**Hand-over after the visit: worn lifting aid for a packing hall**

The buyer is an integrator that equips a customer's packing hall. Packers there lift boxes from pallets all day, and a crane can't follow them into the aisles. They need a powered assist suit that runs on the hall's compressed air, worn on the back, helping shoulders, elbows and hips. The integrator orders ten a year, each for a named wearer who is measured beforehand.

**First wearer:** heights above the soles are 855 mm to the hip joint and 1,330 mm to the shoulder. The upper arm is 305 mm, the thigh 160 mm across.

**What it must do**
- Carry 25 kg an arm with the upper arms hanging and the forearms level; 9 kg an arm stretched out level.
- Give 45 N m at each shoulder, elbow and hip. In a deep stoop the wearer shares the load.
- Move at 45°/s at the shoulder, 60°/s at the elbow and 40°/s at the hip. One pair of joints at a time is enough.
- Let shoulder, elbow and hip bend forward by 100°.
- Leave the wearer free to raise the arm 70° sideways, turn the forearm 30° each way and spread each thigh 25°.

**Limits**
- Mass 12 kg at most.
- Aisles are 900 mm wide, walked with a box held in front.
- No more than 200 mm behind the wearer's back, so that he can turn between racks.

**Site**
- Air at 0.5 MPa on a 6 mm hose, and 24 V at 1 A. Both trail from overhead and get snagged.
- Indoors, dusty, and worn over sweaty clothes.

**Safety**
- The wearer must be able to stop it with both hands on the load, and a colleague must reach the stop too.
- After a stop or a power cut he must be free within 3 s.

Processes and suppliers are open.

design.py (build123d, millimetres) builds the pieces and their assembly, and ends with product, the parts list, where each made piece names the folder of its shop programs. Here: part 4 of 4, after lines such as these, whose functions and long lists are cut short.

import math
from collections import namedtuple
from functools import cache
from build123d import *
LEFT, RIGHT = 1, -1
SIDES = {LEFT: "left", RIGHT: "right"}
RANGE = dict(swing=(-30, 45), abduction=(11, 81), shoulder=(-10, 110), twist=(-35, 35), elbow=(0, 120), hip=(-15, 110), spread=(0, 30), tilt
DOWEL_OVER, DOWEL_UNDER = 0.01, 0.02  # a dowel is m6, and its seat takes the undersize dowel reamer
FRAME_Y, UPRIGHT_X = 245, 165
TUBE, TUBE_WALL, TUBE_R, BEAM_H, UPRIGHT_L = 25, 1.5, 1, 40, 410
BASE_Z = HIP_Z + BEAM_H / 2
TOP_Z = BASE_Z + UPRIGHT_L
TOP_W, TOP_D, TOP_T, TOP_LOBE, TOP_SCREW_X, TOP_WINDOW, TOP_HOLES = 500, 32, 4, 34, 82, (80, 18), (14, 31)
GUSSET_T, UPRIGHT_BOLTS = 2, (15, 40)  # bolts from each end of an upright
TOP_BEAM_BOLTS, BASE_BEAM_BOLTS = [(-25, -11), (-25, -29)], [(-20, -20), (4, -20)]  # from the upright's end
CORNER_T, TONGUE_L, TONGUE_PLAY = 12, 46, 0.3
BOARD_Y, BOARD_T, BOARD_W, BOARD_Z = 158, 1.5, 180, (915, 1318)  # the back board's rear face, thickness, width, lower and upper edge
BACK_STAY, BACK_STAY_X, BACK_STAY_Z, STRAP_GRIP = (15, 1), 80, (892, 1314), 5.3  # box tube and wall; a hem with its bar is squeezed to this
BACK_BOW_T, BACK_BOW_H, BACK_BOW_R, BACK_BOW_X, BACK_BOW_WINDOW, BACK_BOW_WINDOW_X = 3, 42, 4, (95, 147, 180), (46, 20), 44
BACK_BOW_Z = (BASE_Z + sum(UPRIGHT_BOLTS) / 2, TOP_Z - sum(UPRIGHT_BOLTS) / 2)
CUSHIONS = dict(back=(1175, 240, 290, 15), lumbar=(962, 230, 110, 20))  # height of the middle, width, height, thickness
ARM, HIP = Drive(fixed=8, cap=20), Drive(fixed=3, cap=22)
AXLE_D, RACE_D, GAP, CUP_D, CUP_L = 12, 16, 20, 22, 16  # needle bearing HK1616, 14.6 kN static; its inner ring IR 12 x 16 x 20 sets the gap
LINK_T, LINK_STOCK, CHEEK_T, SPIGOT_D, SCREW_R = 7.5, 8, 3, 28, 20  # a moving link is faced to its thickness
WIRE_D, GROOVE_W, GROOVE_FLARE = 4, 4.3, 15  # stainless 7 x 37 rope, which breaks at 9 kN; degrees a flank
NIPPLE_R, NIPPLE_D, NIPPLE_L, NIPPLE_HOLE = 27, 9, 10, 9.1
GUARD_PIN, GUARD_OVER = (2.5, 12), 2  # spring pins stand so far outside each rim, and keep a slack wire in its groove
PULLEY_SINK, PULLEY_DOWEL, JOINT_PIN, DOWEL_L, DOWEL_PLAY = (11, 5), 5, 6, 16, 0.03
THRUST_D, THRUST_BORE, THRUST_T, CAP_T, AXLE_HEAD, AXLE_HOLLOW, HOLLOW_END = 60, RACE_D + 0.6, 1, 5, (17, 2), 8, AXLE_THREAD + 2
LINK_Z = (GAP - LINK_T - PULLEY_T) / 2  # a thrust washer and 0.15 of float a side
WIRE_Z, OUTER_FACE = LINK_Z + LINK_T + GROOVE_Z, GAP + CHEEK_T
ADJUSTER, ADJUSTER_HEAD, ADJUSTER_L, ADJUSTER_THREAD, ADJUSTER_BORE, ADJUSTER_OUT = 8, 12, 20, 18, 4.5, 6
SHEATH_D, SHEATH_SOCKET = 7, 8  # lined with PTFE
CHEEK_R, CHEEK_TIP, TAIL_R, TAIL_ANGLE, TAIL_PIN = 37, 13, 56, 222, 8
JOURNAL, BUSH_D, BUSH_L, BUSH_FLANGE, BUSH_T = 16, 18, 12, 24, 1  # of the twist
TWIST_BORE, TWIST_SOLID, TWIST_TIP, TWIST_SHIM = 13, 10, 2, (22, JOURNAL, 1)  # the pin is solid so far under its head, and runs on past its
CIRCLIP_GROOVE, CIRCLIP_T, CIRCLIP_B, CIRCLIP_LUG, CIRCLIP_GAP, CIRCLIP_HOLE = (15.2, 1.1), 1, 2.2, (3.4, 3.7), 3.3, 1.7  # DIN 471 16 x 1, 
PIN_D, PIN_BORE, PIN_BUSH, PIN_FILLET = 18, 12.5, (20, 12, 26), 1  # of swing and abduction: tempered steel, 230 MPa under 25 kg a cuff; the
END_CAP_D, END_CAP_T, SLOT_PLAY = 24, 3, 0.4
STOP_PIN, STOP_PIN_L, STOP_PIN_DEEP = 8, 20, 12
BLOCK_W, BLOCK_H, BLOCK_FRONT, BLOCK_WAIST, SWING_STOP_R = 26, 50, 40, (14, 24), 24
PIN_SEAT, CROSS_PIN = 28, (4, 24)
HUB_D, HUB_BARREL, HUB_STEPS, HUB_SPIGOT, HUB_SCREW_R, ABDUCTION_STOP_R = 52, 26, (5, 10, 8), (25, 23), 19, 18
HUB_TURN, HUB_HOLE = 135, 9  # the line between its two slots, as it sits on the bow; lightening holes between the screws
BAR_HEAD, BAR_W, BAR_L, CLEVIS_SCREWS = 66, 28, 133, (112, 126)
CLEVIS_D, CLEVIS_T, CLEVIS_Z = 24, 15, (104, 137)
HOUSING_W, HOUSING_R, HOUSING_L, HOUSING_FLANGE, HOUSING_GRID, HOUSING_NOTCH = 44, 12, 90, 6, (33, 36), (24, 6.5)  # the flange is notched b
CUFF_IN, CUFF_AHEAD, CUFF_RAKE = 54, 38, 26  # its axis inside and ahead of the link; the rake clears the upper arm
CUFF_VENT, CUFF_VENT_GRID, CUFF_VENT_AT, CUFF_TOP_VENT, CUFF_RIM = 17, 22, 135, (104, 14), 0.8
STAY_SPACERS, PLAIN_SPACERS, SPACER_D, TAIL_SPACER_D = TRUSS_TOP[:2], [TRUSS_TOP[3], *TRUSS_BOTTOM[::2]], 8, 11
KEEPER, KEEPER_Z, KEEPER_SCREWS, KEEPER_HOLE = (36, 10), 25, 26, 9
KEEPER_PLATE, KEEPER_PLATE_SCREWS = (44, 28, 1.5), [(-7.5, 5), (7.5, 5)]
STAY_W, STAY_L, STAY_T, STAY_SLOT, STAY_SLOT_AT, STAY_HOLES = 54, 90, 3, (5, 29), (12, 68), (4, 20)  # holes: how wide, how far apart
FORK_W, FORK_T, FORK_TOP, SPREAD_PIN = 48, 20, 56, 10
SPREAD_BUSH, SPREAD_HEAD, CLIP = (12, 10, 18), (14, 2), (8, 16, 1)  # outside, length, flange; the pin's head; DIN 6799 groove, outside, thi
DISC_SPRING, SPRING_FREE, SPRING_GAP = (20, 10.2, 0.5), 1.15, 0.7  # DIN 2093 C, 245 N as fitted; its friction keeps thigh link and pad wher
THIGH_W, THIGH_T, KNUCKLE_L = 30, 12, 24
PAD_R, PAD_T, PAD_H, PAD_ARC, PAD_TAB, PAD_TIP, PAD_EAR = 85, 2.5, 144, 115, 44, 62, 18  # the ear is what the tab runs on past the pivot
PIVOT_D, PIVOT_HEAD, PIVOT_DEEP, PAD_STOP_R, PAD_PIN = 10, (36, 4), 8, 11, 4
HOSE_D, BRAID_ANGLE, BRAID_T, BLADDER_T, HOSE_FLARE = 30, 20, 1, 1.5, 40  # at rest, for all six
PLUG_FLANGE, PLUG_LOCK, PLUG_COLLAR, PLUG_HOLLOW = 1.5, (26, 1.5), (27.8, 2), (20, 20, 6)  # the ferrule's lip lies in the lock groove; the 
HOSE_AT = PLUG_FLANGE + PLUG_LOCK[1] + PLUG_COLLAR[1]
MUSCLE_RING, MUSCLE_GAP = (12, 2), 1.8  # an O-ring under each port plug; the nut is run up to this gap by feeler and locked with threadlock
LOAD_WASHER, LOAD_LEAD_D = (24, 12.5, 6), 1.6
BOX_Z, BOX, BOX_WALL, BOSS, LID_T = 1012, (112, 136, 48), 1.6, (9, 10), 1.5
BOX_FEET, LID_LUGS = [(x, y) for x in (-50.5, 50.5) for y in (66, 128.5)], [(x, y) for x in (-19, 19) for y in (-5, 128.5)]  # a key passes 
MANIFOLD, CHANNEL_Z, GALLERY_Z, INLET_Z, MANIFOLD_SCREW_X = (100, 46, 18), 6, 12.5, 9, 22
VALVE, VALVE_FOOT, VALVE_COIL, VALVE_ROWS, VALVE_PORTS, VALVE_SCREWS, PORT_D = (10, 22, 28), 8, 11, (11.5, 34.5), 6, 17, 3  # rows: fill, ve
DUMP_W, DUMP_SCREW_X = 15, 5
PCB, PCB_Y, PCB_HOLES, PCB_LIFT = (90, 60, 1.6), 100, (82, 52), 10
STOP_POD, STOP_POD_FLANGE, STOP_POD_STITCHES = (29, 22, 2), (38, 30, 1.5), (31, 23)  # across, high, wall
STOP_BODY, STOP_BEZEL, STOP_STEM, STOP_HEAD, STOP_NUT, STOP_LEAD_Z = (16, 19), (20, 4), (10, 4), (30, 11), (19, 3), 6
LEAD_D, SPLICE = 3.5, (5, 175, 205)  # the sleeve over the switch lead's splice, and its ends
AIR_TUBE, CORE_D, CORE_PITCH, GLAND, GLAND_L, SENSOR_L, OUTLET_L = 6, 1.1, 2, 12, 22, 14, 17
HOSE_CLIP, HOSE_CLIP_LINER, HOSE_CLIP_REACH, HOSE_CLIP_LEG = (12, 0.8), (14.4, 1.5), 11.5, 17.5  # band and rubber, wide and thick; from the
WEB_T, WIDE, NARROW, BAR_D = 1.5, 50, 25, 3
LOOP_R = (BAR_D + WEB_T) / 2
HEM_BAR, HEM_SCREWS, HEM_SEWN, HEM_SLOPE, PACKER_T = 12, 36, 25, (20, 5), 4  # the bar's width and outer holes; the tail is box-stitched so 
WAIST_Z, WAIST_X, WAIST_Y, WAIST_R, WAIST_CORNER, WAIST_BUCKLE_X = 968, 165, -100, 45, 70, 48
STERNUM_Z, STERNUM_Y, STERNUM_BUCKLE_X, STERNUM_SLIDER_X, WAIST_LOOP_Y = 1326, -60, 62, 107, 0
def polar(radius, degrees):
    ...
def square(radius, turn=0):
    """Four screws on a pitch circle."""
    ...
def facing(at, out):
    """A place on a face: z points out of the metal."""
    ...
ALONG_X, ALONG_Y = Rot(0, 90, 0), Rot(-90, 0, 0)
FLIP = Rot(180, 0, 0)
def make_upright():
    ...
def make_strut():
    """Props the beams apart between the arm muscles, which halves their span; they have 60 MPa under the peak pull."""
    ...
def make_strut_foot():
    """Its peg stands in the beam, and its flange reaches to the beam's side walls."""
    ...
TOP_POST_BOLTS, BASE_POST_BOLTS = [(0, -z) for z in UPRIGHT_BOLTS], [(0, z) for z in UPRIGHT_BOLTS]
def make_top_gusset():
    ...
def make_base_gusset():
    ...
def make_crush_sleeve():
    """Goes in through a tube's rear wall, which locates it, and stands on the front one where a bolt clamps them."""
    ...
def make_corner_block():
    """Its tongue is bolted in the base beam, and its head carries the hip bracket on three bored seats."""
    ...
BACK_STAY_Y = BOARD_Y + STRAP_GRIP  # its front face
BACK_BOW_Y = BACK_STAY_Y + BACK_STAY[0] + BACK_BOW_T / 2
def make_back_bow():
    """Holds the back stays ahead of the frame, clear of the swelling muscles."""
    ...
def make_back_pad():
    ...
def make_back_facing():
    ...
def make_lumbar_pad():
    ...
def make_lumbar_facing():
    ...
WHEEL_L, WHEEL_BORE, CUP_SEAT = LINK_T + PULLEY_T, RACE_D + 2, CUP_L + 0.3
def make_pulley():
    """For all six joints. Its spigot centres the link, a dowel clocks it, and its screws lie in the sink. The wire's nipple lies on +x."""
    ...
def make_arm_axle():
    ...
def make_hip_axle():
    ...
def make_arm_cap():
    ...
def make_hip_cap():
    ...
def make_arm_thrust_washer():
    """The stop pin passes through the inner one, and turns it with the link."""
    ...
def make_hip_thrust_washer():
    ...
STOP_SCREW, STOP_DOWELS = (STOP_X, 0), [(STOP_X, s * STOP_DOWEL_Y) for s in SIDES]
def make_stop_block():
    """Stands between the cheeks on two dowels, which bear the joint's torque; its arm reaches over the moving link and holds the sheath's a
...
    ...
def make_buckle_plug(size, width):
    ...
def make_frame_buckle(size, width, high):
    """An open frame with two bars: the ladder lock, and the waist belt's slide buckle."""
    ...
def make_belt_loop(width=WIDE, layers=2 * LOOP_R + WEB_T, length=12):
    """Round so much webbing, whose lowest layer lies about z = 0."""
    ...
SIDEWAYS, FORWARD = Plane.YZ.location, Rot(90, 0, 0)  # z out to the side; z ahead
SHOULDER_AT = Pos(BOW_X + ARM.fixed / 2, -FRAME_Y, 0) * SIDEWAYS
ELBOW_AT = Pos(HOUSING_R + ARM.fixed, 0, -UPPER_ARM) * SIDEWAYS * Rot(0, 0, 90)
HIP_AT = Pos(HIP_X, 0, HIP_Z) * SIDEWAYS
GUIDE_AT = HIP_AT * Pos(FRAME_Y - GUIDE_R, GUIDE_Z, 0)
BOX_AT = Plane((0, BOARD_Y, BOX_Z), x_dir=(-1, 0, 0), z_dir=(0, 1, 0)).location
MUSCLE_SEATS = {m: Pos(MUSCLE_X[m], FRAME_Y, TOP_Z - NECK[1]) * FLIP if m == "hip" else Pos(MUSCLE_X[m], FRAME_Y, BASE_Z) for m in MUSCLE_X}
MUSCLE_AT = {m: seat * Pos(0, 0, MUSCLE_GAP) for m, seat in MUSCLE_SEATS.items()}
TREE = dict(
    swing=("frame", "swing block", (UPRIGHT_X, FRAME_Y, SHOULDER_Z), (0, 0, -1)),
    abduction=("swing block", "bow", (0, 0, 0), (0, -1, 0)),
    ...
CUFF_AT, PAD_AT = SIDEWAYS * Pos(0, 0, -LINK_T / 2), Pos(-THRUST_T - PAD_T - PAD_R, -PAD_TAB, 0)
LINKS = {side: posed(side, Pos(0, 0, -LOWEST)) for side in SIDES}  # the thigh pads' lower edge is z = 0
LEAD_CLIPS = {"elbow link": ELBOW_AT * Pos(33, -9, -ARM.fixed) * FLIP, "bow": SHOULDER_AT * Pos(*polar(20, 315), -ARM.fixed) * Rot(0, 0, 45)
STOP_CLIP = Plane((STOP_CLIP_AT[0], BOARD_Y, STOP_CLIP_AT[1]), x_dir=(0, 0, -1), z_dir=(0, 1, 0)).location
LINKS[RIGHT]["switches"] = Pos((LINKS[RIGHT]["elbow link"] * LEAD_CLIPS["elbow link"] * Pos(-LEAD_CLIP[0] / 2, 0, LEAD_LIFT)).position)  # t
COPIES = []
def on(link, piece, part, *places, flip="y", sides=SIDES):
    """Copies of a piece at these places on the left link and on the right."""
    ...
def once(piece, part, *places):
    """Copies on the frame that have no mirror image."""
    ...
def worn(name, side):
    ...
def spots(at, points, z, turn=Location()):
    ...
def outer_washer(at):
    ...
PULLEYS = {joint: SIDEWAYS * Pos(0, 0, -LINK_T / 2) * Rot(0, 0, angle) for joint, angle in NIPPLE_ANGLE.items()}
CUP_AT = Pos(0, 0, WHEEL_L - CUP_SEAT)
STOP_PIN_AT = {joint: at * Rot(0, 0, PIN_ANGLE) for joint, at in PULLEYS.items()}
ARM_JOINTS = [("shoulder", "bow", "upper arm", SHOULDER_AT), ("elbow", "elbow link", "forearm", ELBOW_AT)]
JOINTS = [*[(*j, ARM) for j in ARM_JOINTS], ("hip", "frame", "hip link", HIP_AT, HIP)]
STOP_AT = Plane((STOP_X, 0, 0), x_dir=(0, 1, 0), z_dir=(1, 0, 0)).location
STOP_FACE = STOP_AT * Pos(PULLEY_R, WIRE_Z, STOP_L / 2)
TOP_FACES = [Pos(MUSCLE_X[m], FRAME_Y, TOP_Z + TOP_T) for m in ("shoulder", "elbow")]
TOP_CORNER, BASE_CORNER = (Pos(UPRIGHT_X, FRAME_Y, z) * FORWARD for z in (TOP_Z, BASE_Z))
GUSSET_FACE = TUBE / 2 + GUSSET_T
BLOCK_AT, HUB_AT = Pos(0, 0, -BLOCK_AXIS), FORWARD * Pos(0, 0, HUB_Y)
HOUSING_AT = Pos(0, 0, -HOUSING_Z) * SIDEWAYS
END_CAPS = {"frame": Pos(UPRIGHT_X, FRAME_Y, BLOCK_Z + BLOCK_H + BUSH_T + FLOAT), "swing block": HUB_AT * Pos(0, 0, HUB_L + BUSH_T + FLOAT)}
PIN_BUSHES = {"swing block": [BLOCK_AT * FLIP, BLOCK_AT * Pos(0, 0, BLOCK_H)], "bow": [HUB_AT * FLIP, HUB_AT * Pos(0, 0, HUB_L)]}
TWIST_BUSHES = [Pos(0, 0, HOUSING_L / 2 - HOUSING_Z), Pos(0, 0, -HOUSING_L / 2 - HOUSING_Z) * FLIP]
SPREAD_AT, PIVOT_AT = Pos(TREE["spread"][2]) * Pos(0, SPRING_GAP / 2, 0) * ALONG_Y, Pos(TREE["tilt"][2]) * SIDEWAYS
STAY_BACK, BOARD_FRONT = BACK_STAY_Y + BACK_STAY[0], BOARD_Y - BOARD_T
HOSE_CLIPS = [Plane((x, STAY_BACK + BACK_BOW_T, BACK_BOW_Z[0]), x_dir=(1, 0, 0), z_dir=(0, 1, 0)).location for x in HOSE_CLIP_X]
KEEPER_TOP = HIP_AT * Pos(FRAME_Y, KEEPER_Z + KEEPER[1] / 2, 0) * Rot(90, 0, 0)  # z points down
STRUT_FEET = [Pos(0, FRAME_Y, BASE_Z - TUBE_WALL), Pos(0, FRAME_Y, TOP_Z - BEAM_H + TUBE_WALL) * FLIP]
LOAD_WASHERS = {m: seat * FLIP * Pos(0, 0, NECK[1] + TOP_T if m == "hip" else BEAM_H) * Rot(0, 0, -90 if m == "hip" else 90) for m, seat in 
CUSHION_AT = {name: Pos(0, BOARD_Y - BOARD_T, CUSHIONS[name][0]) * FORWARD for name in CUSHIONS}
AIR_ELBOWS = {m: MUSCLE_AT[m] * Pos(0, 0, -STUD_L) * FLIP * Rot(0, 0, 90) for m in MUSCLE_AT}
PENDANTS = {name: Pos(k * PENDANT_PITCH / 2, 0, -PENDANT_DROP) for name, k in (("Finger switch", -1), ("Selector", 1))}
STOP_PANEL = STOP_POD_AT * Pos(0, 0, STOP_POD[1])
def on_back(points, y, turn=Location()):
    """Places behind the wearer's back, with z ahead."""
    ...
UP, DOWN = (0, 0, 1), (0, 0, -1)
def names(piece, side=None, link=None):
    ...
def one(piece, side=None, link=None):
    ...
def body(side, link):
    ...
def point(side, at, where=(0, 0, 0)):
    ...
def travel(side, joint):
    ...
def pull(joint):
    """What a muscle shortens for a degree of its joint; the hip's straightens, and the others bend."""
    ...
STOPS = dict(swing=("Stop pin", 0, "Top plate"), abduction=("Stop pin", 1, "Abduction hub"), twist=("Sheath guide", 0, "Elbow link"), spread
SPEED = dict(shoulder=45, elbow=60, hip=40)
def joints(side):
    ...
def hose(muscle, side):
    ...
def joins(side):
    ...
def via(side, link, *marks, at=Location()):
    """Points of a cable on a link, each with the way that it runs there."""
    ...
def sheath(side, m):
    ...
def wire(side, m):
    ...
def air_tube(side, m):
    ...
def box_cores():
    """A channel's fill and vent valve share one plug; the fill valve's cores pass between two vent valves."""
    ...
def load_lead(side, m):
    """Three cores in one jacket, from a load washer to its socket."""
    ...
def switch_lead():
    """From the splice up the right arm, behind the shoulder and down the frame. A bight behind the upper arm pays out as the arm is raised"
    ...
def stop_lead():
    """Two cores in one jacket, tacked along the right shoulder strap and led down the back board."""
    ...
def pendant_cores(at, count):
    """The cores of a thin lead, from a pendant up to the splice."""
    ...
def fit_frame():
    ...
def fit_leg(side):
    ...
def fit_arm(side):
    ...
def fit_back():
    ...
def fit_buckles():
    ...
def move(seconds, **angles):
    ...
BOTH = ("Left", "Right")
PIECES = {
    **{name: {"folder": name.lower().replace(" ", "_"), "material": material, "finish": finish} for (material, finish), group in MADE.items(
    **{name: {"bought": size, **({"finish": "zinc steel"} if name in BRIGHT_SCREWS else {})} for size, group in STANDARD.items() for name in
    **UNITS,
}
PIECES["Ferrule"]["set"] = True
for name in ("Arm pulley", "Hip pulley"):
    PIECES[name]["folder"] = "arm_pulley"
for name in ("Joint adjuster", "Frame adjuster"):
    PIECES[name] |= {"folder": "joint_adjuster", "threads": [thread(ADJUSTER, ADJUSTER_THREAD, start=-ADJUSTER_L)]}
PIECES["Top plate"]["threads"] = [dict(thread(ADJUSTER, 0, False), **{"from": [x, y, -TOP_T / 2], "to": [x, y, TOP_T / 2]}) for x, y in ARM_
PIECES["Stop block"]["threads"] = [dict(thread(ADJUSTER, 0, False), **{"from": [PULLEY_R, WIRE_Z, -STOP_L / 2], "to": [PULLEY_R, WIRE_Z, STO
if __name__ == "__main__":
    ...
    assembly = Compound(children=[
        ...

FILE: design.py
        *on("frame", "Upright", make_upright(), Pos(UPRIGHT_X, FRAME_Y, BASE_Z + UPRIGHT_L / 2) * ALONG_X, flip="z"),  # Upright
        *once("Strut", make_strut(), Pos(0, FRAME_Y, BASE_Z + (UPRIGHT_L - BEAM_H) / 2) * ALONG_X),  # Strut
        *once("Strut foot", make_strut_foot(), *STRUT_FEET),  # Strut foot
        *on("frame", "Corner block", make_corner_block(), HIP_AT * Pos(FRAME_Y, 0, -HIP.fixed - CORNER_T)),  # Corner block
        *on("frame", "Top gusset", make_top_gusset(), *[TOP_CORNER * Pos(0, 0, s * (TUBE + GUSSET_T) / 2) for s in SIDES], flip="z"),  # Top gusset
        *on("frame", "Base gusset", make_base_gusset(), *[BASE_CORNER * Pos(0, 0, s * (TUBE + GUSSET_T) / 2) for s in SIDES], flip="z"),  # Base gusset
        *once("Back bow", make_back_bow(), *[Pos(0, BACK_BOW_Y, z) for z in BACK_BOW_Z]),  # Back bow
        *on("frame", "Crush sleeve", make_crush_sleeve(), *spots(TOP_CORNER, TOP_BEAM_BOLTS, -TUBE / 2), *spots(BASE_CORNER, BASE_POST_BOLTS, -TUBE / 2)),  # Crush sleeve
        *on("frame", "Beam bolt", make_screw(5, 40), *spots(TOP_CORNER, TOP_BEAM_BOLTS, GUSSET_FACE), *spots(BASE_CORNER, BASE_BEAM_BOLTS, GUSSET_FACE)),  # Beam bolt
        *on("frame", "Upright bolt", make_screw(5, 40), *spots(TOP_CORNER, TOP_POST_BOLTS, GUSSET_FACE + BACK_BOW_T), *spots(BASE_CORNER, BASE_POST_BOLTS, GUSSET_FACE + BACK_BOW_T)),  # Upright bolt
        *on("frame", "Top plate screw", make_screw(5, 6), Pos(TOP_SCREW_X, FRAME_Y, TOP_Z - TUBE_WALL) * FLIP),  # Top plate screw
        *on("frame", "Beam nut", make_nut(5), *spots(TOP_CORNER, TOP_BEAM_BOLTS, -GUSSET_FACE, FLIP), *spots(BASE_CORNER, BASE_BEAM_BOLTS, -GUSSET_FACE, FLIP)),  # Beam nut
        *on("frame", "Upright nut", make_nut(5), *spots(TOP_CORNER, TOP_POST_BOLTS, -GUSSET_FACE, FLIP), *spots(BASE_CORNER, BASE_POST_BOLTS, -GUSSET_FACE, FLIP)),  # Upright nut

        *on("frame", "Port plug", make_port_plug(), *MUSCLE_AT.values()),  # Port plug
        *[c for m in MUSCLE_AT for c in on(f"{m} muscle", "End plug", make_end_plug(), FLIP)],  # End plug
        *on("frame", "Ferrule", make_ferrule(), *[at * Pos(0, 0, PLUG_FLANGE) for at in MUSCLE_AT.values()]),  # Ferrule
        *[c for m in MUSCLE_AT for c in on(f"{m} muscle", "Ferrule", make_ferrule(), FLIP * Pos(0, 0, PLUG_FLANGE))],  # Ferrule
        *on("frame", "Shoulder bladder", make_hose("shoulder", BRAID_T, BLADDER_T), MUSCLE_AT["shoulder"] * Pos(0, 0, HOSE_AT)),  # Shoulder bladder
        *on("frame", "Elbow bladder", make_hose("elbow", BRAID_T, BLADDER_T), MUSCLE_AT["elbow"] * Pos(0, 0, HOSE_AT)),  # Elbow bladder
        *on("frame", "Hip bladder", make_hose("hip", BRAID_T, BLADDER_T), MUSCLE_AT["hip"] * Pos(0, 0, HOSE_AT)),  # Hip bladder
        *on("shoulder muscle", "Shoulder braid", make_hose("shoulder", 0, BRAID_T), FLIP * Pos(0, 0, HOSE_AT)),  # Shoulder braid
        *on("elbow muscle", "Elbow braid", make_hose("elbow", 0, BRAID_T), FLIP * Pos(0, 0, HOSE_AT)),  # Elbow braid
        *on("hip muscle", "Hip braid", make_hose("hip", 0, BRAID_T), FLIP * Pos(0, 0, HOSE_AT)),  # Hip braid
        *[c for m in MUSCLE_AT for c in on(f"{m} muscle", "Wire stud", make_terminal())],  # Wire stud
        *[c for m in MUSCLE_AT for c in on(f"{m} muscle", "Stud nut", make_nut(6, False))],  # Stud nut
        *on("frame", "Muscle neck", make_muscle_neck(), MUSCLE_SEATS["hip"] * FLIP),  # Muscle neck
        *on("frame", "Muscle ring", make_muscle_ring(), *[seat * Pos(0, 0, MUSCLE_GAP / 2) for seat in MUSCLE_SEATS.values()]),  # Muscle ring
        *on("frame", "Load washer", make_load_washer(), *LOAD_WASHERS.values()),  # Load washer
        *on("frame", "Muscle nut", make_nut(12, False), *[at * Pos(0, 0, LOAD_WASHER[2]) for at in LOAD_WASHERS.values()]),  # Muscle nut
        *on("frame", "Air elbow", make_air_elbow(), *AIR_ELBOWS.values()),  # Air elbow
        *on("frame", "Frame adjuster", make_adjuster(), *[at * Pos(0, 0, ADJUSTER_OUT) for at in TOP_FACES]),  # Frame adjuster
        *on("frame", "Frame adjuster nut", make_nut(ADJUSTER, False), *TOP_FACES),  # Frame adjuster nut

        *on("frame", "Swing post", make_swing_post(), Pos(UPRIGHT_X, FRAME_Y, TOP_Z + TOP_T)),  # Swing post
        *on("swing block", "Swing block", make_swing_block(), BLOCK_AT, flip="x"),  # Swing block
        *on("swing block", "Abduction pin", make_abduction_pin(), FORWARD * Pos(0, 0, BLOCK_FRONT)),  # Abduction pin
        *on("swing block", "Cross pin", make_spring_pin(*CROSS_PIN), Pos(CROSS_PIN[1] / 2, CROSS_PIN_Y, 0) * ALONG_X),  # Cross pin
        *on("swing block", "Stop pin", make_dowel(STOP_PIN + DOWEL_OVER, STOP_PIN_L), BLOCK_AT * Pos(0, -SWING_STOP_R, STOP_PIN_DEEP) * FLIP, FORWARD * Pos(0, -ABDUCTION_STOP_R, BLOCK_FRONT - STOP_PIN_DEEP)),  # Stop pin
        *[c for link in PIN_BUSHES for c in on(link, "Shoulder bush", make_bush(PIN_D, *PIN_BUSH, PIN_FILLET), *PIN_BUSHES[link])],  # Shoulder bush
        *on("elbow link", "Arm bush", make_bush(JOURNAL, BUSH_D, BUSH_L, BUSH_FLANGE, PIN_FILLET), *TWIST_BUSHES),  # Arm bush
        *[c for link in END_CAPS for c in on(link, "End cap", make_end_cap(), END_CAPS[link])],  # End cap
        *[c for link in END_CAPS for c in on(link, "End cap screw", make_screw(6, 16), END_CAPS[link] * Pos(0, 0, END_CAP_T))],  # End cap screw
        *on("bow", "Abduction hub", make_abduction_hub(), HUB_AT * Rot(0, 0, HUB_TURN)),  # Abduction hub
        *on("bow", "Shoulder bow", make_shoulder_bow(), flip="z"),  # Shoulder bow
        *on("bow", "Hub screw", make_screw(5, 16), *spots(HUB_AT, square(HUB_SCREW_R), sum(HUB_STEPS) + ARM.fixed)),  # Hub screw
        *on("bow", "Shoulder cheek", make_shoulder_cheek(), SHOULDER_AT * Pos(0, 0, GAP + CHEEK_T / 2), flip="z"),  # Shoulder cheek
        *on("upper arm", "Upper arm", make_upper_arm(), SIDEWAYS, flip="z"),  # Upper arm
        *on("upper arm", "Twist pin", make_twist_pin()),  # Twist pin
        *on("upper arm", "Twist shim", make_washer(TWIST_SHIM), Pos(0, 0, CIRCLIP_Z + CIRCLIP_T)),  # Twist shim
        *on("upper arm", "Twist circlip", make_circlip(), Pos(0, 0, CIRCLIP_Z) * Rot(0, 0, -90), flip="x"),  # Twist circlip
        *on("upper arm", "Sheath guide", make_sheath_guide(), Pos(CLEVIS_T / 2, 0, -sum(CLEVIS_SCREWS) / 2)),  # Sheath guide
        *on("upper arm", "Clevis screw", make_screw(5, 22), *[facing((-CLEVIS_T / 2, 0, -z), (-1, 0, 0)) for z in CLEVIS_SCREWS]),  # Clevis screw
        *on("elbow link", "Twist housing", make_twist_housing(), HOUSING_AT, flip="x"),  # Twist housing
        *on("elbow link", "Elbow link", make_elbow_link(), ELBOW_AT * Pos(0, 0, -ARM.fixed / 2), flip="z"),  # Elbow link
        *on("elbow link", "Housing screw", make_screw(4, 14), *spots(HOUSING_AT, HOUSING_SCREWS, HOUSING_R + ARM.fixed)),  # Housing screw
        *on("elbow link", "Oil screw", make_screw(6, 6), *spots(HOUSING_AT, OIL_HOLES, HOUSING_R + ARM.fixed)),  # Oil screw
        *on("elbow link", "Elbow cheek", make_elbow_cheek(), ELBOW_AT * Pos(0, 0, GAP + CHEEK_T / 2), flip="z"),  # Elbow cheek
        *on("elbow link", "Elbow stop", make_elbow_stop(), ELBOW_AT * Pos(*polar(TAIL_R, TAIL_ANGLE), GAP)),  # Elbow stop
        *on("elbow link", "Elbow stop screw", make_screw(4, 10), ELBOW_AT * Pos(*polar(TAIL_R, TAIL_ANGLE), OUTER_FACE)),  # Elbow stop screw
        *on("forearm", "Forearm link", make_forearm_link(), SIDEWAYS, flip="z"),  # Forearm link
        *on("forearm", "Left cuff", make_left_cuff(), CUFF_AT, sides=[LEFT]),  # Left cuff
        *on("forearm", "Right cuff", make_right_cuff(), CUFF_AT, sides=[RIGHT]),  # Right cuff
        *on("forearm", "Cuff insert", make_insert(5), *spots(CUFF_AT, PADDLE_SCREWS, 0)),  # Cuff insert
        *on("forearm", "Cuff screw", make_screw(5, 16), *spots(CUFF_AT, PADDLE_SCREWS, LINK_T)),  # Cuff screw

        *[c for _, fixed, _, at in ARM_JOINTS for c in on(fixed, "Arm axle", make_arm_axle(), at)],  # Arm axle
        *[c for _, fixed, _, at in ARM_JOINTS for c in on(fixed, "Arm thrust washer", make_arm_thrust_washer(), outer_washer(at))],  # Arm thrust washer
        *[c for j, _, moving, _ in ARM_JOINTS for c in on(moving, "Arm thrust washer", make_arm_thrust_washer(), STOP_PIN_AT[j] * Pos(0, 0, -LINK_Z))],  # Arm thrust washer
        *[c for j, _, moving, _ in ARM_JOINTS for c in on(moving, "Joint stop pin", make_dowel(JOINT_PIN + DOWEL_OVER, DOWEL_L), STOP_PIN_AT[j] * Pos(SCREW_R, 0, LINK_T - DOWEL_L))],  # Joint stop pin
        *[c for _, fixed, _, at in ARM_JOINTS for c in on(fixed, "Block dowel", make_dowel(JOINT_PIN + DOWEL_OVER, DOWEL_L), *spots(at, STOP_DOWELS, -ARM.fixed))],  # Block dowel
        *[c for _, fixed, _, at in ARM_JOINTS for c in on(fixed, "Arm bearing inner ring", make_bearing_ring(False), at)],  # Arm bearing inner ring
        *[c for j, _, moving, _ in ARM_JOINTS for c in on(moving, "Arm bearing outer ring", make_bearing_ring(True), PULLEYS[j] * CUP_AT)],  # Arm bearing outer ring
        *[c for j, _, moving, _ in ARM_JOINTS for c in on(moving, "Arm pulley", make_pulley(), PULLEYS[j])],  # Arm pulley
        *[c for _, fixed, _, at in ARM_JOINTS for c in on(fixed, "Arm cap", make_arm_cap(), at * Pos(0, 0, OUTER_FACE))],  # Arm cap
        *[c for _, fixed, _, at, d in JOINTS for c in on(fixed, "Guard pin", make_spring_pin(*GUARD_PIN), *spots(at, HIP_GUARDS if d is HIP else guards("arm"), OUTER_FACE))],  # Guard pin
        *[c for _, fixed, _, at in ARM_JOINTS for c in on(fixed, "Stop block", make_stop_block(), at * STOP_AT, flip="z")],  # Stop block
        *[c for _, fixed, _, at in ARM_JOINTS for c in on(fixed, "Cheek screw", make_screw(5, 30), at * Pos(*STOP_SCREW, OUTER_FACE))],  # Cheek screw
        *[c for _, fixed, _, at in ARM_JOINTS for c in on(fixed, "Joint adjuster", make_adjuster(), at * STOP_FACE * Pos(0, 0, ADJUSTER_OUT))],  # Joint adjuster
        *[c for _, fixed, _, at in ARM_JOINTS for c in on(fixed, "Joint adjuster nut", make_nut(ADJUSTER, False), at * STOP_FACE)],  # Joint adjuster nut
        *[c for _, fixed, _, at, _ in JOINTS for c in on(fixed, "Axle screw", make_screw(6, 16), at * Pos(0, 0, OUTER_FACE + CAP_T))],  # Axle screw
        *[c for j, _, moving, *_ in JOINTS for c in on(moving, "Pulley screw", make_screw(4, 12, False), *spots(PULLEYS[j], square(SCREW_R), WHEEL_L - PULLEY_SINK[1]))],  # Pulley screw
        *[c for j, _, moving, *_ in JOINTS for c in on(moving, "Pulley dowel", make_dowel(PULLEY_DOWEL, DOWEL_L), PULLEYS[j] * Pos(-SCREW_R, 0, LINK_T - 7))],  # Pulley dowel
        *[c for j, _, moving, *_ in JOINTS for c in on(moving, "Wire nipple", make_nipple(), PULLEYS[j] * Pos(NIPPLE_R, 0, LINK_T))],  # Wire nipple

        *on("frame", "Hip plate", make_hip_plate(), HIP_AT * Pos(0, 0, -HIP.fixed / 2), HIP_AT * Pos(0, 0, GAP + CHEEK_T / 2), flip="z"),  # Hip plate
        *on("frame", "Bracket spacer", make_bracket_spacer(), *spots(HIP_AT, STAY_SPACERS + PLAIN_SPACERS, 0)),  # Bracket spacer
        *on("frame", "Tail spacer", make_tail_spacer(), *spots(HIP_AT, BRACKET_SCREWS[1:], DOWEL_Z)),  # Tail spacer
        *on("frame", "Wire keeper", make_wire_keeper(), HIP_AT * Pos(FRAME_Y, KEEPER_Z, 0)),  # Wire keeper
        *on("frame", "Keeper screw", make_screw(4, 10), *spots(HIP_AT, KEEPER_SPOTS, -HIP.fixed, FLIP), *spots(HIP_AT, KEEPER_SPOTS, OUTER_FACE)),  # Keeper screw
        *on("frame", "Keeper plate", make_keeper_plate(), KEEPER_TOP * Pos(0, 0, -KEEPER_PLATE[2] / 2), flip="x"),  # Keeper plate
        *on("frame", "Keeper plate screw", make_screw(3, 8), *spots(KEEPER_TOP, KEEPER_PLATE_SCREWS, -KEEPER_PLATE[2], FLIP)),  # Keeper plate screw
        *on("frame", "Corner washer", make_washer(CORNER_WASHER), *spots(HIP_AT, BRACKET_SCREWS, OUTER_FACE)),  # Corner washer
        *on("frame", "Corner screw", make_screw(5, 40), *spots(HIP_AT, BRACKET_SCREWS, OUTER_FACE + CORNER_WASHER[2])),  # Corner screw
        *on("frame", "Bracket screw", make_screw(4, 35), *spots(HIP_AT, PLAIN_SPACERS, OUTER_FACE)),  # Bracket screw
        *on("frame", "Stay screw", make_screw(4, 35), *spots(HIP_AT, STAY_SPACERS, OUTER_FACE)),  # Stay screw
        *on("frame", "Bracket nut", make_nut(4), *spots(HIP_AT, STAY_SPACERS, -HIP.fixed - STAY_T, FLIP), *spots(HIP_AT, PLAIN_SPACERS, -HIP.fixed, FLIP)),  # Bracket nut
        *on("frame", "Belt stay", make_belt_stay(), STAY_PLACE, flip="z"),  # Belt stay
        *on("frame", "Guide axle", make_guide_axle(), GUIDE_AT * Pos(0, 0, DOWEL_Z)),  # Guide axle
        *on("frame", "Guide collar", make_guide_collar(), GUIDE_AT, outer_washer(GUIDE_AT)),  # Guide collar
        *on("guide pulley", "Guide pulley", make_guide_pulley()),  # Guide pulley
        *on("frame", "Hip bearing inner ring", make_bearing_ring(False), HIP_AT, GUIDE_AT),  # Hip bearing inner ring
        *on("hip link", "Hip bearing outer ring", make_bearing_ring(True), PULLEYS["hip"] * CUP_AT),  # Hip bearing outer ring
        *on("guide pulley", "Hip bearing outer ring", make_bearing_ring(True), CUP_AT),  # Hip bearing outer ring
        *on("frame", "Hip axle", make_hip_axle(), HIP_AT),  # Hip axle
        *on("frame", "Hip thrust washer", make_hip_thrust_washer(), HIP_AT, outer_washer(HIP_AT)),  # Hip thrust washer
        *on("frame", "Hip cap", make_hip_cap(), HIP_AT * Pos(0, 0, OUTER_FACE)),  # Hip cap
        *on("hip link", "Hip pulley", make_pulley(), PULLEYS["hip"]),  # Hip pulley
        *on("hip link", "Hip link", make_hip_link(), SIDEWAYS * Pos(0, 0, -LINK_T / 2), flip="x"),  # Hip link
        *on("hip link", "Spread pin", make_spread_pin(), SPREAD_AT),  # Spread pin
        *on("hip link", "Spread clip", make_clip(), SPREAD_AT * Pos(0, 0, CLIP_AT + 0.025)),  # Spread clip
        *on("hip link", "Disc spring", make_disc_spring(), SPREAD_AT * Pos(0, 0, (FORK_GAP - SPRING_GAP) / 2) * FLIP),  # Disc spring
        *on("thigh", "Disc spring", make_disc_spring(), PIVOT_AT * Pos(0, 0, SPRING_GAP / 2 - PIVOT_GRIP) * FLIP),  # Disc spring
        *on("thigh", "Thigh link", make_thigh_link(), SIDEWAYS, flip="x"),  # Thigh link
        *on("thigh", "Spread bush", make_bush(SPREAD_PIN, *SPREAD_BUSH), *[facing((0, s * THIGH_W / 2, 0), (0, s, 0)) for s in SIDES]),  # Spread bush
        *on("thigh", "Pad pivot", make_pad_pivot(), PIVOT_AT),  # Pad pivot
        *on("thigh", "Pad screw", make_screw(6, 16), PIVOT_AT * Pos(0, 0, THIGH_T)),  # Pad screw
        *on("thigh", "Pad stop pin", make_dowel(PAD_PIN + DOWEL_OVER, 12), PIVOT_AT * Pos(-PAD_STOP_R, 0, 0.2 - THRUST_T - PAD_T)),  # Pad stop pin
        *on("thigh", "Pad washer", make_pad_washer(), PIVOT_AT * Pos(0, 0, -THRUST_T)),  # Pad washer
        *on("pad", "Thigh pad", make_thigh_pad(), PAD_AT, flip="z"),  # Thigh pad
        *on("pad", "Thigh lining", make_thigh_lining(), PAD_AT, flip="z"),  # Thigh lining

        *once("Back board", make_back_board(), BOX_AT),  # Back board
        *once("Manifold", make_manifold(), BOX_AT),  # Manifold

        *once("Manifold screw", make_screw(4, 8), *spots(BOX_AT, MANIFOLD_SCREWS, -BOARD_T, FLIP)),  # Manifold screw
        *once("Fill valve", make_valve(True), *spots(BOX_AT, FILL_SPOTS, MANIFOLD[2])),  # Fill valve
        *once("Vent valve", make_valve(False), *spots(BOX_AT, VENT_SPOTS, MANIFOLD[2])),  # Vent valve
        *once("Dump valve", make_valve(True, DUMP_W, DUMP_SCREW_X), BOX_AT * Pos(*DUMP_SPOT, MANIFOLD[2])),  # Dump valve
        *once("Valve screw", make_screw(2, 12, False), *spots(BOX_AT, VALVE_SCREW_SPOTS, MANIFOLD[2] + VALVE_FOOT)),  # Valve screw
        *once("Air outlet", make_air_outlet(), *[BOX_AT * at for at in OUTLETS]),  # Air outlet
        *once("Pressure sensor", make_port_unit(9.5, SENSOR_L, 2, 6), *[BOX_AT * at for at in SENSOR_PORTS]),  # Pressure sensor
        *once("Air inlet", make_port_unit(9.8, 26, 4), BOX_AT * INLET_AT),  # Air inlet
        *once("Relief valve", make_port_unit(9.8, 21, 3, 12), BOX_AT * GALLERY_ENDS[-1]),  # Relief valve
        *once("Gallery plug", make_port_unit(9, 4, 2, 2), BOX_AT * GALLERY_ENDS[1]),  # Gallery plug
        *once("Controller", make_controller(), BOX_AT * Pos(0, PCB_Y, PCB_LIFT)),  # Controller
        *once("Standoff", make_standoff(), *spots(BOX_AT, PCB_SCREWS, 0)),  # Standoff
        *once("Standoff screw", make_screw(3, 6), *spots(BOX_AT, PCB_SCREWS, -BOARD_T, FLIP)),  # Standoff screw
        *once("Controller screw", make_screw(3, 6), *spots(BOX_AT, PCB_SCREWS, PCB_LIFT + PCB[2])),  # Controller screw
        *once("Valve box", make_valve_box(), BOX_AT),  # Valve box
        *once("Box insert", make_insert(3), *[BOX_AT * at for at in BOSSES]),  # Box insert
        *once("Box screw", make_screw(3, 6), *spots(BOX_AT, BOX_FEET, -BOARD_T, FLIP)),  # Box screw
        *once("Valve lid", make_valve_lid(), BOX_AT * Pos(0, 0, BOX[2])),  # Valve lid
        *once("Lid screw", make_screw(3, 6), *spots(BOX_AT, LID_LUGS, BOX[2] + LID_T)),  # Lid screw
        *once("Supply socket", make_jack(), BOX_AT * JACK_AT * Pos(0, 0, -BOX_WALL)),  # Supply socket
        *once("Supply socket nut", make_panel_nut(12, 14, 2), BOX_AT * JACK_AT),  # Supply socket nut
        *once("Gland", make_gland(), *[BOX_AT * at for at in GLANDS]),  # Gland
        *once("Gland nut", make_panel_nut(GLAND, 15), *[BOX_AT * at * Pos(0, 0, -BOX_WALL) * FLIP for at in GLANDS]),  # Gland nut
        *[c for link, at in (*LEAD_CLIPS.items(), ("frame", STOP_CLIP)) for c in on(link, "Lead clip", make_lead_clip(), at, sides=[RIGHT])],  # Lead clip
        *on("switches", "Finger switch", make_finger_switch(), PENDANTS["Finger switch"], flip="x", sides=[RIGHT]),  # Finger switch
        *on("switches", "Selector", make_selector(), PENDANTS["Selector"], flip="x", sides=[RIGHT]),  # Selector
        *on("frame", "Stop pod", make_stop_pod(), STOP_POD_AT, sides=[RIGHT]),  # Stop pod
        *on("frame", "Stop switch", make_stop_switch(), STOP_PANEL, sides=[RIGHT]),  # Stop switch
        *on("frame", "Stop button", make_stop_button(), STOP_PANEL, sides=[RIGHT]),  # Stop button
        *on("frame", "Stop nut", make_panel_nut(STOP_BODY[0], *STOP_NUT), STOP_PANEL * Pos(0, 0, -STOP_POD[2]) * FLIP, sides=[RIGHT]),  # Stop nut

        *on("frame", "Back stay", make_back_stay(), Pos(BACK_STAY_X, BACK_STAY_Y + BACK_STAY[0] / 2, sum(BACK_STAY_Z) / 2) * ALONG_X, flip="z"),  # Back stay
        *on("frame", "Stay sleeve", make_stay_sleeve(), *on_back(BOW_SCREWS + CLAMP_SCREWS, STAY_BACK)),  # Stay sleeve
        *on("frame", "Clamp screw", make_screw(4, 30), *on_back(CLAMP_SCREWS, BOARD_FRONT)),  # Clamp screw
        *on("frame", "Board screw", make_screw(4, 14), *on_back(STRAP_SCREWS[-1:], BOARD_FRONT)),  # Board screw
        *on("frame", "Strap washer", make_washer(), *on_back(CLAMP_SCREWS, STAY_BACK, FLIP), *on_back(STRAP_SCREWS[-1:], BACK_STAY_Y, FLIP)),  # Strap washer
        *on("frame", "Board nut", make_nut(4), *on_back(CLAMP_SCREWS, STAY_BACK + WASHER[2], FLIP), *on_back(STRAP_SCREWS[-1:], BACK_STAY_Y + WASHER[2], FLIP)),  # Board nut
        *on("frame", "Bow washer", make_washer(), *on_back(BOW_SCREWS, BACK_STAY_Y)),  # Bow washer
        *on("frame", "Bow screw", make_screw(4, 25), *on_back(BOW_SCREWS, BACK_STAY_Y - WASHER[2])),  # Bow screw
        *on("frame", "Bow nut", make_nut(4), *on_back(BOW_SCREWS, STAY_BACK + BACK_BOW_T, FLIP)),  # Bow nut
        *on("frame", "Wide hem bar", make_wide_hem_bar(), *[at * Pos(0, 0, LOOP_R) for at in (SHOULDER_BAR, CHEST_BAR)], flip="z"),  # Wide hem bar
        *on("frame", "Narrow hem bar", make_narrow_hem_bar(), RIB_BAR * Pos(0, 0, LOOP_R), flip="z"),  # Narrow hem bar
        *on("frame", "Belt packer", make_belt_packer(), *on_back(CLAMP_SCREWS[:1], BACK_STAY_Y - PACKER_T / 2, FLIP)),  # Belt packer
        *once("Hose clip", make_hose_clip(), *HOSE_CLIPS),  # Hose clip
        *once("Hose clip liner", make_hose_clip_liner(), *HOSE_CLIPS),  # Hose clip liner
        *once("Hose clip screw", make_screw(5, 12), *[at * Pos(HOSE_CLIP_REACH, 0, -BACK_BOW_T) * FLIP for at in HOSE_CLIPS]),  # Hose clip screw
        *once("Hose clip nut", make_nut(5), *[at * Pos(HOSE_CLIP_REACH, 0, HOSE_CLIP_TOP) for at in HOSE_CLIPS]),  # Hose clip nut
        *once("Back pad", make_back_pad(), CUSHION_AT["back"]),  # Back pad
        *once("Back facing", make_back_facing(), CUSHION_AT["back"] * Pos(0, 0, CUSHIONS["back"][3])),  # Back facing
        *once("Lumbar pad", make_lumbar_pad(), CUSHION_AT["lumbar"]),  # Lumbar pad
        *once("Lumbar facing", make_lumbar_facing(), CUSHION_AT["lumbar"] * Pos(0, 0, CUSHIONS["lumbar"][3])),  # Lumbar facing
        *worn("shoulder strap", LEFT),  # Left shoulder strap
        *worn("shoulder strap", RIGHT),  # Right shoulder strap
        *worn("shoulder pad", LEFT),  # Left shoulder pad
        *worn("shoulder pad", RIGHT),  # Right shoulder pad
        *worn("shoulder binding", LEFT),  # Left shoulder binding
        *worn("shoulder binding", RIGHT),  # Right shoulder binding
        *worn("rib strap", LEFT),  # Left rib strap
        *worn("rib strap", RIGHT),  # Right rib strap
        *worn("sternum strap", LEFT),  # Left sternum strap
        *worn("sternum strap", RIGHT),  # Right sternum strap
        *worn("chest belt", LEFT),  # Left chest belt
        *worn("chest belt", RIGHT),  # Right chest belt
        *worn("stay strap", LEFT),  # Left stay strap
        *worn("stay strap", RIGHT),  # Right stay strap
        *worn("hip strap", LEFT),  # Left hip strap
        *worn("hip strap", RIGHT),  # Right hip strap
        *once("Waist belt", make_strap("waist belt", LEFT), STRAPS["waist belt"][LEFT].start),  # Waist belt
        *once("Waist buckle", make_frame_buckle("slide", WIDE, 11), WAIST_BUCKLE_AT),  # Waist buckle
        *on("frame", "Ladder lock", make_frame_buckle("ladder", NARROW, 7), LADDER_AT),  # Ladder lock
        *once("Chest buckle socket", make_buckle_socket("wide", WIDE), CHEST_BUCKLE_AT),  # Chest buckle socket
        *once("Chest buckle plug", make_buckle_plug("wide", WIDE), CHEST_BUCKLE_AT),  # Chest buckle plug
        *once("Belt loop", make_belt_loop(), *BELT_LOOPS),  # Belt loop
        *once("Waist belt loop", make_belt_loop(WIDE, WEB_T), Pos(WAIST_X, WAIST_LOOP_Y, WAIST_Z) * SIDEWAYS),  # Waist belt loop
        *once("Sternum slider", make_belt_loop(NARROW, WEB_T, 10), in_front(STERNUM_SLIDER_X, STERNUM_Y, STERNUM_Z)),  # Sternum slider
        *once("Sternum buckle socket", make_buckle_socket("narrow", NARROW), STERNUM_BUCKLE_AT),  # Sternum buckle socket
        *once("Sternum buckle plug", make_buckle_plug("narrow", NARROW), STERNUM_BUCKLE_AT),  # Sternum buckle plug
        *on("frame", "Hip buckle socket", make_buckle_socket("narrow", NARROW), HIP_BUCKLE_AT),  # Hip buckle socket
        *on("frame", "Hip buckle plug", make_buckle_plug("narrow", NARROW), HIP_BUCKLE_AT),  # Hip buckle plug
    ])

    product = {
        "name": "Muscle suit",
        "yearly": 10,
        "pieces": PIECES,
        "bodies": {"frame": [], **{body(side, link): [c.name for c in COPIES if (c.side, c.link) == (side, link)] for side in SIDES for link in LINKS[side] if link != "frame"}},
        "joins": [
            *[join for side in SIDES for join in joins(side)],
            *[[insert, "Valve box-1", "press"] for insert in names("Box insert")],  # knurled and heat-set
            *[[f"{name} pad-1", f"{name} facing-1", "glue"] for name in ("Back", "Lumbar")],
            *[[f"{name} pad-1", "Back board-1", "glue"] for name in ("Back", "Lumbar")],  # hook-and-loop tape: they peel off over the screws
            *[[one("Lead clip", RIGHT, link), one(seat, RIGHT), "glue"] for link, seat in (("elbow link", "Elbow link"), ("bow", "Shoulder bow"))],
            [one("Lead clip", RIGHT, "frame"), "Back board-1", "glue"],
            ["Stop pod-1", "Right shoulder strap-1", "sew"],
            *[["Left sternum strap-1", eye, "sew"] for eye in ("Sternum buckle plug-1", "Sternum slider-1")],
            ["Waist belt-1", "Waist belt loop-1", "sew"],
            *[[f"{side} chest belt-1", loop, "sew"] for side, loop in zip(BOTH, names("Belt loop"))],  # they slide stiffly on the belt
        ],
        "joints": [
            *[joint for side in SIDES for joint in joints(side)],
            {"name": "switch leads", "type": "hinge", "on": "right elbow link", "moves": "right switches", "at": point(RIGHT, LINKS[RIGHT]["switches"]), "axis": [1, 0, 0], "slack": True},  # they dangle every way
        ],
        "stops": [{"joint": body(side, joint), "at": at, "between": [names(pin, side)[k], (names(seat, side) or names(seat))[0]]} for side in SIDES for joint, (pin, k, seat) in STOPS.items() for at in travel(side, joint)],
        "couples": [{"follows": body(side, f"{m} muscle"), "drive": body(side, m), "ratio": pull(m), "cable": True} for side in SIDES for m in MUSCLE_AT],
        "slings": [[layer, "frame", body(side, f"{m} muscle")] for side in SIDES for m in MUSCLE_AT for layer in hose(m, side)],
        # A muscle pulls one way, and less as it shortens. At 0.5 MPa, on the pulley's 30 mm and after the sheaths' friction of 0.06, the shoulder has 52 N m at level and 43 at its stop,
        # the elbow 51 at 90 degrees and the hip 53 upright. At full length it could pull 4.1 kN, so the controller holds each load washer under the peak (2.0, 2.2 and 1.75 kN).
        "drives": [{"joint": body(side, m), "by": hose(m, side), "rated": 45, "peak": 50, "speed": SPEED[m]} for side in SIDES for m in MUSCLE_AT],
        # The suit's own share at full reach; on bent arms a cuff carries 25 kg, the 50 kg of a full lift
        "tools": [{"on": one(f"{SIDES[side].capitalize()} cuff"), "at": point(side, LINKS[side]["forearm"] * CUFF_AT, (-CUFF_AHEAD, -CUFF_VENT_AT, -CUFF_IN)), "payload_kg": 9} for side in SIDES],
        # Air: 0.5 MPa from a compressor through the inlet's check valve and the dump valve to six channels, one a muscle, each with a fill valve, a vent valve, a sensor and a tube.
        # No channel leaks into another, and each is filled to its own load washer. Without current the dump valve shuts the air off and the vent valves open:
        # each lets out its own muscle through its coil and the lid's vents, so that half the torque is gone in 0.6 seconds and the wearer is free in 2.
        # 24 V, 1 A from an adapter to the screw-locked supply socket, through the fuse F1, the stop button (two cores) and both contacts of the relay K1 to the dump valve (63 mA)
        # and the twelve channel valves (42 mA each). Each coil has a twin lead to its socket and a freewheeling diode, each channel valve a 2N7002.
        # The stop lead ends in a JST XH plug, all other leads in JST PH plugs, so that it can't change places with the supply's or the dump valve's
        # K1 holds itself. The stop button, an overload, a broken load lead or the chip drops it, and it stays off until the rocker is pressed to "lower".
        # 5 V, 45 mA from the 78M05 for the ATmega4809, two LM339, six pressure sensors and six load washers (three cores each, to an analogue input, and the washers' to a comparator)
        # and the pendants. The switch lead has six cores: ground, and one to an input of its own for each of lift, lower, shoulders, elbows and hips.
        "cables": [
            *[{"d": WIRE_D, "finish": "stainless steel", "through": wire(side, m)} for side in SIDES for m in MUSCLE_AT],
            *[{"d": SHEATH_D, "finish": "black plastic", "through": sheath(side, m)} for side in SIDES for m, *_ in ARM_JOINTS],
            *[{"d": AIR_TUBE, "finish": "black plastic", "through": air_tube(side, m)} for side in SIDES for m in MUSCLE_AT],
            *[{"d": CORE_D, "finish": "grey plastic", "through": through} for through in box_cores()],
            *[{"d": LOAD_LEAD_D, "finish": "black plastic", "through": load_lead(side, m)} for side in SIDES for m in MUSCLE_AT],
            {"d": LEAD_D, "finish": "black plastic", "through": switch_lead()},
            {"d": SPLICE[0], "finish": "yellow plastic", "through": via(RIGHT, "switches", *[((0, 0, -drop), DOWN) for drop in SPLICE[1:]])},
            *[{"d": CORE_D, "finish": "black plastic", "through": through} for at, count in zip(PENDANTS.values(), (3, 4)) for through in pendant_cores(at, count)],
            {"d": LEAD_D, "finish": "black plastic", "through": stop_lead()},
        ],
        "order": [*fit_frame(), *fit_back(), *[step for side in SIDES for step in (*fit_leg(side), *fit_arm(side))], *fit_buckles()],
        "show": [
            move(1.6, hip=80, shoulder=55, elbow=25, abduction=15, spread=10, tilt=0),
            move(1.6, hip=0, shoulder=5, elbow=100, abduction=RANGE["abduction"][0], spread=2),
            move(1.5, shoulder=85, elbow=40, swing=-5),
            move(1.0, shoulder=15, elbow=80, swing=-15, abduction=30, twist=-15),
            {"move": {body(side, joint): 0 for side in SIDES for joint in TREE} | {"switch leads": 0}, "seconds": 1.0},
        ],
        "carries": [{"on": [one(f"{side} cuff")], "newtons": 250} for side in BOTH],
        "spec": {
            "grams": 9200, "volts": 24, "watts": 16,
            "loads": [{"on": pad, "newtons": 170, "way": [0, -1, 0]} for pad in names("Thigh pad")],
            "flows": [{"of": "air", "bar": 5, "bore": 2.5, "in": point(LEFT, LINKS[LEFT]["frame"] * BOX_AT * INLET_AT, (0, 0, 20)), "out": point(LEFT, LINKS[LEFT]["frame"] * BOX_AT * at, (0, 0, 10))} for at in OUTLETS],
        },
        "stands": False,
        "mounted": ["Back board-1"],  # the harness holds it on the wearer's back
    }
